**Background**

Overhead power lines hang their conductors from towers on strings of insulators. A line-hardware maker needs a glass suspension disc insulator: one unit of such a string, which couples to an identical unit above and below. Line crews fit and replace single units on the tower with the string unloaded.

**Goals**

- Carry at least 70 kN before failing, with no lasting deformation at the 35 kN routine test.
- If the disc is broken, show it from the ground and still hold 45 kN.
- Insulate one unit's share of the line, about 12 kV at 50 Hz. Withstand 40 kV wet and 100 kV lightning impulse, and do not puncture below 130 kV.
- Lock the coupling so that it cannot part when the string goes slack. The lock opens with a simple hook at 25 to 250 N and cannot be dropped from the tower.

**Constraints**

- Class U70BS of IEC 60305: disc 255 mm across, spacing 127 ±4 mm from unit to unit, creepage at least 295 mm.
- Couplings to IEC 60120, size 16. Ball end: shank 15.8 to 17.0 mm, ball 31.8 to 33.3 mm across and 11.9 to 13.4 mm high. Socket end, 16 A: neck slot 19.2 to 20.8 mm, entry 14.5 to 16.1 mm high, room at least 34.5 mm across and 20.5 mm high. Locking device to IEC 60372.
- Mass no more than 4 kg, since crews lift units by hand.
- Outdoors for decades in rain, frost and sun, in ordinary air.
- 500,000 units a year.
- The maker is an insulator and line-fittings firm with metal casting, forging, machining, sheet and strip work, glass pressing and annealing, polymer moulding, coating and assembly. Outside suppliers cover heat treatment, special finishes and cut or formed soft goods.

**Design reasoning**

## What the brief comes down to

Three demands pull against each other. 70 kN of tension must pass through a brittle insulator. The leakage path must reach 295 mm inside a 255 mm disc. The whole unit must fit a 127 mm pitch and still leave room to slide one unit into the next.

## Decisions

**1. Put the glass between two wedges, not in tension.**
A glass rod 55 mm thick with a fitting on each end would see 70,000 / 2,376 = 29 MPa of plain tension. Toughened glass could bear that, but one crack would drop the conductor. Instead a metal cap surrounds a hollow glass head, and a metal pin reaches up inside it. The cap's inward lip and the pin's cone face each other as opposed wedges, so the load mainly squeezes the glass. If the skirt shatters, the stub stays trapped.

**2. Fill the gaps with mortar.**
Metal clamped straight onto pressed glass would touch at a few high points. Hot-cured aluminous mortar fits itself to both faces.
- The outer fill is about 3 mm thick beside the lip and up to about 6.7 mm in the grooves.
- Four rounded grooves, about 1 mm deep after their radii, key it to the head.
- The cavity is drawn as a plain wall of 15.5 mm radius. A round thread, 4 mm pitch and 1.25 mm deep, is called out on it to key the inner fill.

**3. Toughen the glass.**
I estimate 40 MPa of tension in the head with all mortar bonded, and up to 130 MPa at the thread's last turn where the mortar slides. Annealed glass cannot carry that. Toughening also makes a damaged skirt shatter completely, which shows from the ground. Toughening needs even walls, so the skirt is 11.5 mm deep and the head's roof 10.5 mm.

**4. Find the creepage underneath.**
A disc with a smooth underside gives about 248 mm. One rib 28 mm deep brings that to about 295 mm, with nothing to spare. A second rib, 15 mm deep, brings it to about 315 mm: 106 over the top and rim, 193 along the underside and 16 up the cavity.

The inner rib is the shallow one because the next cap passes beneath it. With the ball on the socket floor, that cap rises 22 − 12.8 = 9.2 mm and clears the rib by 2.3 mm.

**5. Size the pin by its shank.**
The 16.3 mm shank has 209 mm² of section, so 70 kN gives 335 MPa. Quenched and tempered 42CrMo4 at about 28 HRC yields near 650 MPa, almost twice that. The cone is 24.4 mm across, 1.5 shanks, and still passes the thread's crests by about 1.9 mm a side once galvanised. The ball is drawn at 32.3 mm so that zinc leaves it near mid-limit.

**6. Let the cap work as a hoop.**
The lip's flank stands 23° from the axis. Without friction, 70 kN pushes outward with 70 × 6.5 / 2.8 = 163 kN, a hoop pull of 163 / 2π = 26 kN. The bead and lower wall offer about 130 mm², so the stress is about 200 MPa. GJS-600 yields near 370 MPa. The wall above is about 5 mm.

**7. Lock the ball by height.**
The socket is 22 mm high inside but its entry only 15.5 mm. A 5.5 mm high clip under the 12.8 mm ball holds the ball's top at 18.3 mm, so it cannot line up with the entry. A plain cotter would be simpler, but its legs must be spread by hand on the tower and it can come right out.

A W clip of 1.5 mm strip stays captive. Its loops are 24.7 mm wide and the rear window 16 mm. Its notched legs snap over two round cheeks in the window, and it slides 33 mm between locked and open.

**8. Keep metal off the glass.**
A 1 mm felt cushion lines the cap's rim, and a 3 mm cork pad caps the pin. Both leave room for heat movement.

## Making, at 500,000 a year

- **Shell:** soda-lime glass, pressed and annealed here, toughened outside. A split ring forms the grooved head, the plunger forms the ribs and an unscrewing nose forms the threaded cavity. Ribs taper, corners are round and the cavity widens to its mouth.
- **Cap:** ductile iron, sand cast on its side and parted on its plane of symmetry. One core forms the bell and one the socket, because both are undercut. Hot-dip galvanised.
- **Ball pin:** forged lying in the parting, then hardened, galvanised and varnished. Turning it from 33 mm bar would cut about two thirds of the steel away. The buried end has 3.5° of draft.
- **W clip:** half-hard 304 strip, cut and bent. The tightest inside radius is 1.5 mm, one thickness.
- **Cushion:** polyester felt, formed hot over a copy of the rim, trimmed and sealed against water.
- **Pad:** cork, die cut.
- **Bought in:** strip in its half-hard temper, the felt cushions and cork pads, mortar, the pins' hardening and the shells' toughening.

## Assembly, upside down

1. Stick the cushion to the cap's rim and the pad to the pin's end.
2. Dose mortar into the upturned cap.
3. Vibrate the toughened shell into it until the skirt pinches the cushion.
4. Lower the pin and press it until its pad is squeezed by 0.6 mm against the cavity roof. This sets the spacing.
5. Pour mortar round the pin, vibrate, clean and cure.
6. Proof-load to 35 kN.
7. Push the clip in through the entry, eye first, until its heels snap out behind the cheeks.

## Check against the brief

| Target | Verdict |
|---|---|
| 70 kN failing load | To be tested. Shank and rim pass by the sums above; glass, mortar and the cap's socket need proof, the mortar a sum with friction first |
| No lasting deformation at 35 kN | To be tested on every unit; shank 168 MPa, rim about 100 MPa |
| 45 kN with the disc broken | To be tested; estimate 56 kN |
| Damage visible from the ground | To be tested after toughening, which should make the skirt shatter |
| 12 kV in service, 40 kV wet, 100 kV impulse | To be tested; the air path round the rim is about 215 mm |
| 130 kV puncture | To be tested; at least 10.5 mm of glass between the fills |
| Disc 255 mm, spacing 127 mm | Met as drawn, with the whole ±4 mm of spacing left for scatter in making |
| Creepage 295 mm | Met, about 315 mm |
| Ball and socket size 16 | Met as drawn. With 0.1 mm of zinc a face: shank 16.5, ball 32.5 across and 13.0 high; neck 20.0, entry 15.3, room 35.3 across and 21.8 high |
| Lock holds when slack, stays captive | Met: 2.8 mm of overlap in height, 5.5 + 11.9 − 16.1 = 1.3 mm with the lowest ball and highest entry the standard allows; loops wider than the window |
| Lock force 25 to 250 N | To be tested; estimate 45 N |
| Locking device to IEC 60372 | To be tested against the standard |
| 4 kg | Met, 3.4 kg |
| Decades outdoors | To be tested |
| 500,000 a year | Not shown; cycle times and tool counts are still to be worked out |

**Weak spots still open**

- The rating rests on toughening done outside. I ask for at least 150 MPa of surface compression against the estimated 130 MPa of tension, which is a thin margin. The supplier has yet to confirm that figure inside the cavity; failing that, the thread's last turn must be eased.
- The cone's shoulder projects only 260 mm². Without friction the mortar there would see 270 MPa, so friction and confinement must carry much of the load. Their share must be worked out before release, and the cone widened if it falls short. Only the failing-load test then settles this.
- The clip works at an estimated 620 MPa against 760 MPa yield. A window cast 1 mm narrow would cut into that margin, so the window is gauged.
- The open clip clears a centred ball by 0.9 mm. A ball pushed hard against the back can touch the loops. If a coupling trial shows that this hinders the crew, the loops must stop further back.

design.py (build123d, millimetres) builds the pieces and their assembly, and ends with product, the parts list, where each made piece names the folder of its shop programs. Its other words: bodies: what moves as one, the first standing still; joins: how the copies of a body hold; joints: a tree, each at 0 in the pose drawn; holds_by: the pair that keeps a setting, or hand, or load; stops: copies that meet at the end of a range; followers: pushed along until they touch; order: each copy with the way it comes from, and how far; show: about six seconds of the product at work; stands: false if it is held, hung or bolted down; mounted: what a wall, door or bench holds; part_of: the larger machine; in_place: wound, tied or threaded where it sits; limbs: a latch, tab or flap that bends as part of its piece; carries: the load of its use; yearly: how many are made in a year; spec: the ratings, loads, sizes and flows of such a product; tools: tool points with their payload; unit: two parts of one bought reducer or screw.

FILE: design.py
"""Toughened glass cap-and-pin suspension disc insulator, 70 kN, class U70BS of IEC 60305."""

from functools import cache
from math import asin, atan2, cos, radians, sin, sqrt, tan

from build123d import *


# Profiles are lists of (r, z) or (r, z, corner radius).
# Shell, cap, cushion and cement have z = 0 on top of the glass skirt.
SPACING = 127  # from ball to ball in a string
CUSHION_T, CUSHION_IN, CUSHION_Z = 1, 31, 11
PAD_T, PAD_R, PAD_SQUEEZE = 3, 9, 0.6
ZINC = 0.1  # room for the galvanising

# Glass shell; its walls bear the rating only when toughened
DISC_R, RIM_T, RIM_Z, RIM_CORNER = 127.5, 9, -31, 4
SKIRT_T, SKIRT_FLAT, SKIRT_SLOPE, SKIRT_EDGE = 11.5, 48, 10, 14
RIB_R, RIB_ROOT, RIB_TIP = (91.5, 58.5), 10, 6.5
RIB_Z = (-47, -28)  # the inner rib passes 2 over the next cap while coupling
COLLAR_R, COLLAR_Z = 29, -28
HEAD_R, HEAD_Z, HEAD_CORNER = 27.5, 54, 15
GROOVES, GROOVE_Z, GROOVE_PITCH, GROOVE_DEPTH = 4, 6, 8, 1.5  # key the cap cement
CAVITY_R, CAVITY_Z, MOUTH_R = 15.5, 43.5, 17
THREAD_PITCH, THREAD_Z = 4, 42  # round thread, 1.25 deep with R1 roots, keys the pin cement; it runs out in the roof's corner so that the core unscrews
PLUG_Z = -12  # end of the pin cement

# Cap
CAP_Z, FOOT_R, BEAD_R, BEAD_Z = 0.8, 35.5, 42.5, 9.5
BELL_FOOT, BELL_SHOULDER, BELL_TOP = (38, 15), (35, 49), (19, 65.5)
CROWN_R, CROWN_Y, CROWN_Z, CROWN_CORNER = 27, 3.5, 87.5, 17
FACE_Y, FACE_W, FACE_CORNER, FACE_CAMBER = -23, 47, 11, 300
BLEND_R, FACE_EDGE_R, ENTRY_EDGE_R = 16, 2, 1.5
LIP_R, BORE_R, CEILING_Z = 30.5, 33.3, 57.5

# Socket 16 A of IEC 60120, with a rear window for the W clip
FLOOR_Z = 62.5
NECK_W, ROOM_D, ENTRY_H, ROOM_H, SEAT_R = 20.2, 35.5, 15.5, 22, 23
WINDOW_W, WINDOW_H, WINDOW_ARCH = 16, 8, 40
RECESS_H = 7  # clears the clip by more than the casting strays
RECESS_W, CHEEK_R, CHEEK_Y = 27, 2.2, 26.5  # room for the open clip's loops, and the cheeks that catch it
CHEEK_SLOPE = 30  # their fronts lead the clip's eye in
MOUTH_H, MOUTH_L = 3, 5  # a chamfer on the recess's roof leads the loops in
CHEEK_X = WINDOW_W / 2 + CHEEK_R

# Ball 16 of IEC 60120, in the middle of its limits once galvanised; the pin has z = 0 under its ball
SHANK_D, BALL_D, BALL_FOOT_R, BALL_EDGE_R = 16.3, 32.3, 50, 3
CONE_D, CONE_H, END_DRAFT = 26.5, 18, 3.5  # with its edge rounded the head is 1.5 shanks across
EDGE_X = BALL_D / 2 - BALL_EDGE_R
EDGE_Z = BALL_FOOT_R - sqrt((BALL_FOOT_R - BALL_EDGE_R) ** 2 - EDGE_X**2)
BALL_H = EDGE_Z + SEAT_R - sqrt((SEAT_R - BALL_EDGE_R) ** 2 - EDGE_X**2)
SKIRT_Z = BALL_H + SPACING - ROOM_H - FLOOR_Z
PAD_Z = CAVITY_Z - PAD_T
PIN_L = SKIRT_Z + PAD_Z + PAD_SQUEEZE

# W clip after IEC 60372 in its locked place, as high as socket 16 A asks; z = 0 on the socket floor
CLIP_T, CLIP_H, CLIP_TRAVEL = 1.5, 5.5, 33
NOSE, NOSE_R = (0, 9.5), 2.8
LOOP, LOOP_R = (8, -13), 3.6
PRELOAD = 2  # degrees by which each outer leg stands open before fitting
RAMP, RAMP_L, STOP = 50, 1.2, 85  # each cheek sits in a notch, between a ramp that opens and a heel that stops
HOOK, TAIL = (9.5, 36), (6.8, 37.4)  # the tails turn in to an eye; their gap lets the heels through the window
KINK_R, WAIST_R = 1.5 * CLIP_T, CHEEK_R + ZINC + CLIP_T / 2
CHEEK = Vector(CHEEK_X, CHEEK_Y)
SHOULDER = CHEEK - Vector(WAIST_R + KINK_R, RAMP_L).rotate(Axis.Z, RAMP)
NOTCH = CHEEK - Vector((WAIST_R - KINK_R) / cos(radians(RAMP + STOP) / 2), 0).rotate(Axis.Z, (RAMP - STOP) / 2)
HEEL = CHEEK - Vector(WAIST_R + KINK_R, 0).rotate(Axis.Z, -STOP)
# Centre and middle radius of each bend of one half, from the nose on; + turns left
CLIP_BENDS = [(NOSE, -NOSE_R), (LOOP, LOOP_R), (CHEEK - (0, CLIP_TRAVEL), -WAIST_R),
              (SHOULDER, KINK_R), (NOTCH, -KINK_R), (HEEL, KINK_R), (HOOK, KINK_R), (TAIL, 0)]


def under_skirt(r, corner, depth=SKIRT_T):
    """A profile point at that depth under the skirt's sloping top."""
    return (r, -max(r - SKIRT_FLAT, 0) * tan(radians(SKIRT_SLOPE)) - depth, corner)


def rib(r, tip):
    return [under_skirt(r + RIB_ROOT / 2, 4), (r + RIB_TIP / 2, tip, 3), (r - RIB_TIP / 2, tip, 3), under_skirt(r - RIB_ROOT / 2, 4)]


CORRUGATION = [(HEAD_R - GROOVE_DEPTH * (k % 2), GROOVE_Z + k * GROOVE_PITCH / 2, 4) for k in range(2 * GROOVES, -1, -1)]
HEAD = [(0, HEAD_Z), (HEAD_R, HEAD_Z, HEAD_CORNER), *CORRUGATION, (HEAD_R, 0, 3.5)]
SKIRT = [(SKIRT_FLAT, 0, 100), under_skirt(DISC_R, SKIRT_EDGE, 0), (DISC_R, RIM_Z, RIM_CORNER)]
UNDERSIDE = [(DISC_R - RIM_T, RIM_Z, 3), under_skirt(DISC_R - RIM_T - 1, 4), *rib(RIB_R[0], RIB_Z[0]), *rib(RIB_R[1], RIB_Z[1]),
             under_skirt(COLLAR_R + 3, 4), (COLLAR_R, COLLAR_Z, 5)]
CAVITY = [(MOUTH_R, COLLAR_Z, 3), (CAVITY_R, 0), (CAVITY_R, CAVITY_Z, 6), (0, CAVITY_Z)]
# The cap's bell, outside and inside; the lip wedges against the cement
BELL = [(0, CAP_Z), (LIP_R, CAP_Z), (FOOT_R, CUSHION_T, 3), (BEAD_R, BEAD_Z, 4), (*BELL_FOOT, 6), (*BELL_SHOULDER, 24),
        BELL_TOP, (0, BELL_TOP[1])]
BORE = [(0, CAP_Z), (LIP_R, CAP_Z), (LIP_R, 4.5, 3), (BORE_R, 11, 6), (LIP_R - 1, CEILING_Z, HEAD_CORNER + 2), (0, CEILING_Z)]


def outline(profile):
    """A face from a closed list of points, each with its corner radius."""
    with BuildSketch() as face:
        with BuildLine():
            FilletPolyline([p[:2] for p in profile], radius=[p[2] if len(p) > 2 else 0 for p in profile], close=True)
        make_face()
    return face.sketch


def revolved(profile):
    with BuildPart() as body:
        with BuildSketch(Plane.XZ):
            add(outline(profile))
        revolve(axis=Axis.Z)
    return body.part


@cache
def make_shell():
    return revolved(HEAD + SKIRT + UNDERSIDE + CAVITY)


@cache
def cap_body():
    """The cap's outside: a domed crown with a flat face for the entry, blended into the beaded bell."""
    with BuildPart() as body:
        with BuildSketch(Plane.XY.offset(CROWN_Z)):
            with BuildLine():
                back = CenterArc((0, CROWN_Y), CROWN_R, 0, 180)
                right = TangentArc(back @ 0, (FACE_W / 2, FACE_Y - 1), tangent=(0, -1))
                left = TangentArc(back @ 1, (-FACE_W / 2, FACE_Y - 1), tangent=(0, -1))
                Line(left @ 1, right @ 1)
            make_face()
        extrude(amount=BELL_FOOT[1] - CROWN_Z)
        fillet(body.edges().group_by(Axis.Z)[-1].filter_by(GeomType.CIRCLE), CROWN_CORNER)
        with BuildSketch(Plane.YZ):  # the face's slight camber is its draft
            add(outline([(FACE_Y, 0), (BEAD_R, 0), (BEAD_R, CROWN_Z + 10), (FACE_Y, CROWN_Z - 3, FACE_CORNER)]))
        revolve(axis=Axis((0, FACE_Y + FACE_CAMBER, 0), (0, 0, 1)), mode=Mode.INTERSECT)
        fillet(body.edges().filter_by(Axis.Z).filter_by(lambda e: e.center().Y < 0 and abs(e.center().X) > 1), FACE_EDGE_R)
        crown, bell = body.part, revolved(BELL).rotate(Axis.Z, 90)
        add(bell)
        fillet(new_edges(crown, bell, combined=body.part), BLEND_R)
    return body.part


def socket_section(height):
    """Half the socket's section: room for the ball under a round roof, and the neck above it."""
    with BuildSketch() as half:
        with Locations((0, FLOOR_Z + height - SEAT_R)):
            Circle(SEAT_R)
        with Locations((0, FLOOR_Z)):
            Rectangle(ROOM_D / 2, ROOM_H, align=Align.MIN, mode=Mode.INTERSECT)
            Rectangle(NECK_W / 2, 2 * ROOM_H, align=Align.MIN)
        fillet(half.vertices().group_by(Axis.X)[-1], 4)
        fillet(half.vertices().group_by(Axis.X)[1].sort_by(Axis.Y)[0], 2)
    return half.sketch


def clip_window():
    """Arched passage through the rear wall; two round cheeks narrow it and catch the clip."""
    side, back, roof = RECESS_W / 2, CHEEK_Y + CHEEK_R, FLOOR_Z + RECESS_H
    tip = CHEEK_X - CHEEK_R / tan(radians(CHEEK_SLOPE / 2))
    root = back - (side - tip) * tan(radians(CHEEK_SLOPE))
    with BuildPart() as window:
        with BuildSketch(Plane.XZ):
            with Locations((0, FLOOR_Z + WINDOW_H - WINDOW_ARCH)):
                Circle(WINDOW_ARCH)
            with Locations((0, FLOOR_Z)):
                Rectangle(ROOM_D, 2 * RECESS_H)
        extrude(amount=-BEAD_R)
        add(revolved([(0, roof), (ROOM_D / 2 + MOUTH_L, roof), (ROOM_D / 2 - MOUTH_L, roof + 2 * MOUTH_H), (0, roof + 2 * MOUTH_H)]))
        with BuildSketch(Plane.XY.offset(FLOOR_Z)):
            add(outline([(0, 0), (side, 0), (side, root, 3), (tip, back, CHEEK_R), (side, back), (side, BEAD_R), (0, BEAD_R)]))
            mirror(about=Plane.YZ)
        extrude(amount=2 * WINDOW_H, mode=Mode.INTERSECT)
    return window.part


@cache
def socket_room():
    """Seat, side entry, neck slot and clip window."""
    with BuildPart() as room:
        with BuildSketch(Plane.XZ):
            add(socket_section(ROOM_H))
        revolve(axis=Axis.Z)
        with BuildSketch(Plane.XZ):
            add(socket_section(ENTRY_H))
            mirror(about=Plane.YZ)
        extrude(amount=BEAD_R)
        add(clip_window())
    return room.part


@cache
def make_cap():
    with BuildPart() as cap:
        add(cap_body())
        add(socket_room(), mode=Mode.SUBTRACT)
        mouth = new_edges(cap_body(), socket_room(), combined=cap.part)
        fillet(mouth.filter_by(lambda e: e.center().Y < ROOM_D / 2), ENTRY_EDGE_R)
        add(revolved(BORE), mode=Mode.SUBTRACT)
    return cap.part


@cache
def make_pin():
    """Ball, shank, and the cone that wedges in the cement."""
    with BuildPart() as pin:
        with BuildSketch(Plane.XZ) as section:
            with Locations((0, BALL_FOOT_R)):
                Circle(BALL_FOOT_R)
            with Locations((0, BALL_H - SEAT_R)):
                Circle(SEAT_R, mode=Mode.INTERSECT)
            split(bisect_by=Plane.YZ)
            fillet(section.vertices().sort_by(Axis.X)[-1], BALL_EDGE_R)
            add(outline([(0, EDGE_Z), (SHANK_D / 2, EDGE_Z), (SHANK_D / 2, PIN_L - CONE_H, 10), (CONE_D / 2, PIN_L + 1), (0, PIN_L + 1)]))
            fillet(section.vertices().sort_by_distance((SHANK_D / 2, BALL_H))[0], BALL_EDGE_R)
        revolve(axis=Axis.Z)
        for side in (1, -1):  # the end is drafted from the forging's parting line
            split(bisect_by=Plane(Location((0, 0, PIN_L), (side * END_DRAFT, 0, 0))), keep=Keep.BOTTOM)
        fillet(pin.edges().filter_by(GeomType.ELLIPSE), 2.5)
    return pin.part


def make_pad():
    with BuildPart() as pad:
        with BuildSketch():
            Circle(PAD_R)
        extrude(amount=PAD_T)
    return pad.part


def make_cushion():
    with BuildPart() as cushion:
        with BuildSketch(Plane.XZ):
            add(outline(BELL))
            offset(amount=CUSHION_T)
            add(outline(BELL), mode=Mode.SUBTRACT)
            with Locations((CUSHION_IN, CUSHION_Z)):
                Rectangle(BEAD_R, 2 * CUSHION_Z, align=(Align.MIN, Align.MAX), mode=Mode.INTERSECT)
        revolve(axis=Axis.Z)
    return cushion.part


def make_cap_cement():
    with BuildPart() as cement:
        add(revolved(BORE))
        add(revolved([*HEAD, *SKIRT, (0, RIM_Z)]), mode=Mode.SUBTRACT)
    return cement.part


def make_pin_cement():
    with BuildPart() as cement:
        add(revolved([(0, COLLAR_Z), *CAVITY]))
        split(bisect_by=Plane.XY.offset(PLUG_Z))
        add(Pos(Z=-SKIRT_Z) * make_pin(), mode=Mode.SUBTRACT)
        add(Pos(Z=PAD_Z) * make_pad(), mode=Mode.SUBTRACT)
    return cement.part


def clip_straights():
    """Start and end of each straight of half the clip, tangent to the bends on both sides."""
    straights = []
    for (a, ra), (b, rb) in zip(CLIP_BENDS, CLIP_BENDS[1:]):
        way = Vector(b) - Vector(a)
        heading = atan2(way.Y, way.X) - asin((rb - ra) / way.length)
        right = Vector(sin(heading), -cos(heading))
        straights.append((Vector(a) + right * ra, Vector(b) + right * rb))
    return straights


def make_clip():
    """Locked, it lies under the ball with its notches on the cheeks; open, its loops stop against them."""
    with BuildPart() as clip:
        with BuildLine() as middle:
            point, way = Vector(NOSE) + (0, NOSE_R), Vector(1, 0)
            section = Plane(point + (0, 0, CLIP_H / 2), x_dir=(0, 1, 0), z_dir=way)
            for start, end in clip_straights():
                TangentArc(point, start, tangent=way)
                Line(start, end)
                point, way = end, end - start
        with BuildSketch(section):
            Rectangle(CLIP_T, CLIP_H)
        sweep(path=middle.wire())
        mirror(about=Plane.YZ)
    return clip.part


if __name__ == "__main__":
    skirt = Location((0, 0, SKIRT_Z))
    assembly = Compound(children=[
        skirt * make_shell(),  # Shell-1
        skirt * make_cap(),  # Cap-1
        skirt * make_cushion(),  # Rim cushion-1
        skirt * make_cap_cement(),  # Cap cement-1
        skirt * make_pin_cement(),  # Pin cement-1
        Location((0, 0, 0)) * make_pin(),  # Ball pin-1
        Location((0, 0, SKIRT_Z + PAD_Z)) * make_pad(),  # Pin pad-1
        Location((0, 0, SKIRT_Z + FLOOR_Z + ZINC)) * make_clip(),  # W clip-1
    ])

LEGS = {"right leg": 1, "left leg": -1}  # the clip's outer legs spring from its loops
LEG_X = 5.2  # between an inner and an outer leg

product = {
    "name": "Toughened glass suspension disc insulator, 70 kN",
    "yearly": 500000,
    "pieces": {
        # The shell is pressed here and sent out to be toughened
        "Shell": {"folder": "shell", "material": "soda-lime glass", "finish": "#9ad6b8 clear glass"},
        "Cap": {"folder": "cap", "material": "ductile iron GJS-600", "finish": "zinc steel"},
        "Ball pin": {"folder": "pin", "material": "alloy steel 42CrMo4", "finish": "zinc steel"},
        # The strip is rolled half hard, to 760 MPa yield; soft sheet would take a set
        "W clip": {"folder": "clip", "material": "stainless steel 304", "finish": "stainless steel"},
        # Both fills are hot-cured, high-strength aluminous mortar
        "Cap cement": {"folder": "cap_cement", "material": "cement", "finish": "grey cement"},
        "Pin cement": {"folder": "pin_cement", "material": "cement", "finish": "grey cement"},
        "Rim cushion": {"folder": "cushion", "material": "felt", "finish": "dark grey felt"},
        "Pin pad": {"folder": "pad", "material": "cork", "finish": "cork"},
    },
    "bodies": {"unit": ["Cap-1"], "clip": ["W clip-1"]},
    # The mortar holds by shape, wedged between lip, grooves, thread and cone; it does not bond to the varnished pin
    "joins": [["Cap cement-1", "Cap-1", "glue"], ["Cap cement-1", "Shell-1", "glue"],
              ["Pin cement-1", "Shell-1", "glue"], ["Pin cement-1", "Ball pin-1", "glue"],
              ["Rim cushion-1", "Cap-1", "glue"], ["Pin pad-1", "Ball pin-1", "glue"]],
    "joints": [{"name": "unlock", "type": "slide", "on": "unit", "moves": "clip", "at": [0, 0, SKIRT_Z + FLOOR_Z + CLIP_H / 2],
                "axis": [0, 1, 0], "range": [0, CLIP_TRAVEL], "holds_by": ["W clip-1", "Cap-1"]}],
    "stops": [{"joint": "unlock", "at": end, "between": ["right leg", "Cap-1"]} for end in (0, CLIP_TRAVEL)],  # heels, then loops
    # The legs give 4.5 degrees in use and 6 at fitting; loops, inner legs and nose bend too: 620 MPa, and 45 N to open
    "limbs": [{"name": leg, "of": "W clip-1", "at": [s * (LOOP[0] + LOOP_R), LOOP[1], CLIP_H / 2], "axis": [0, 0, s], "range": [0, 6.5],
               "box": [[min(s * LEG_X, s * CROWN_R), LOOP[1], -1], [max(s * LEG_X, s * CROWN_R), BEAD_R, CLIP_H + 1]]}
              for leg, s in LEGS.items()],
    "followers": [{"joint": leg, "between": [leg, "Cap-1"], "toward": -1} for leg in LEGS],
    # Built upside down on a vibrator: the cap's mortar is dosed first, and the shell sinks into it while it is wet
    "order": [
        {"put": ["Cap-1"]},
        {"put": ["Rim cushion-1"], "from": [0, 0, -1], "travel": 15},
        {"put": ["Cap cement-1"], "in_place": "poured"},
        {"put": ["Shell-1"], "from": [0, 0, -1], "travel": 70},
        {"group": "pin", "steps": [{"put": ["Ball pin-1"]}, {"put": ["Pin pad-1"], "from": [0, 0, 1], "travel": 10}]},
        {"put": ["@pin"], "from": [0, 0, -1], "travel": 100},
        {"put": ["Pin cement-1"], "in_place": "poured"},
        {"put": ["W clip-1"], "from": [0, -1, 0], "travel": 60},
    ],
    "show": [{"move": {"unlock": CLIP_TRAVEL}, "seconds": 2.5}, {"move": {"unlock": CLIP_TRAVEL}, "seconds": 1},
             {"move": {"unlock": 0}, "seconds": 2.5}],
    "stands": False,
    "mounted": ["Cap-1"],  # it hangs and rocks on the ball above
    "part_of": "insulator string of an overhead line",
    "carries": [{"on": ["Ball pin-1"], "newtons": 70000}],  # the least failing load; each unit is proved at half of it
    "spec": {"size": [2 * DISC_R, 2 * DISC_R, SKIRT_Z + CROWN_Z], "grams": 3400,
             "mates": [["Cap-1", "socket 16"], ["Ball pin-1", "ball 16"]],
             "swap": {"pull": [0, 1, 0], "grip": "Shell-1", "release": "unlock", "live": False, "tools": True},
             "volts": 12000, "hz": 50, "ka": 20, "bil_kv": 100},  # one unit's share of the string's voltage; ka is a power arc
}
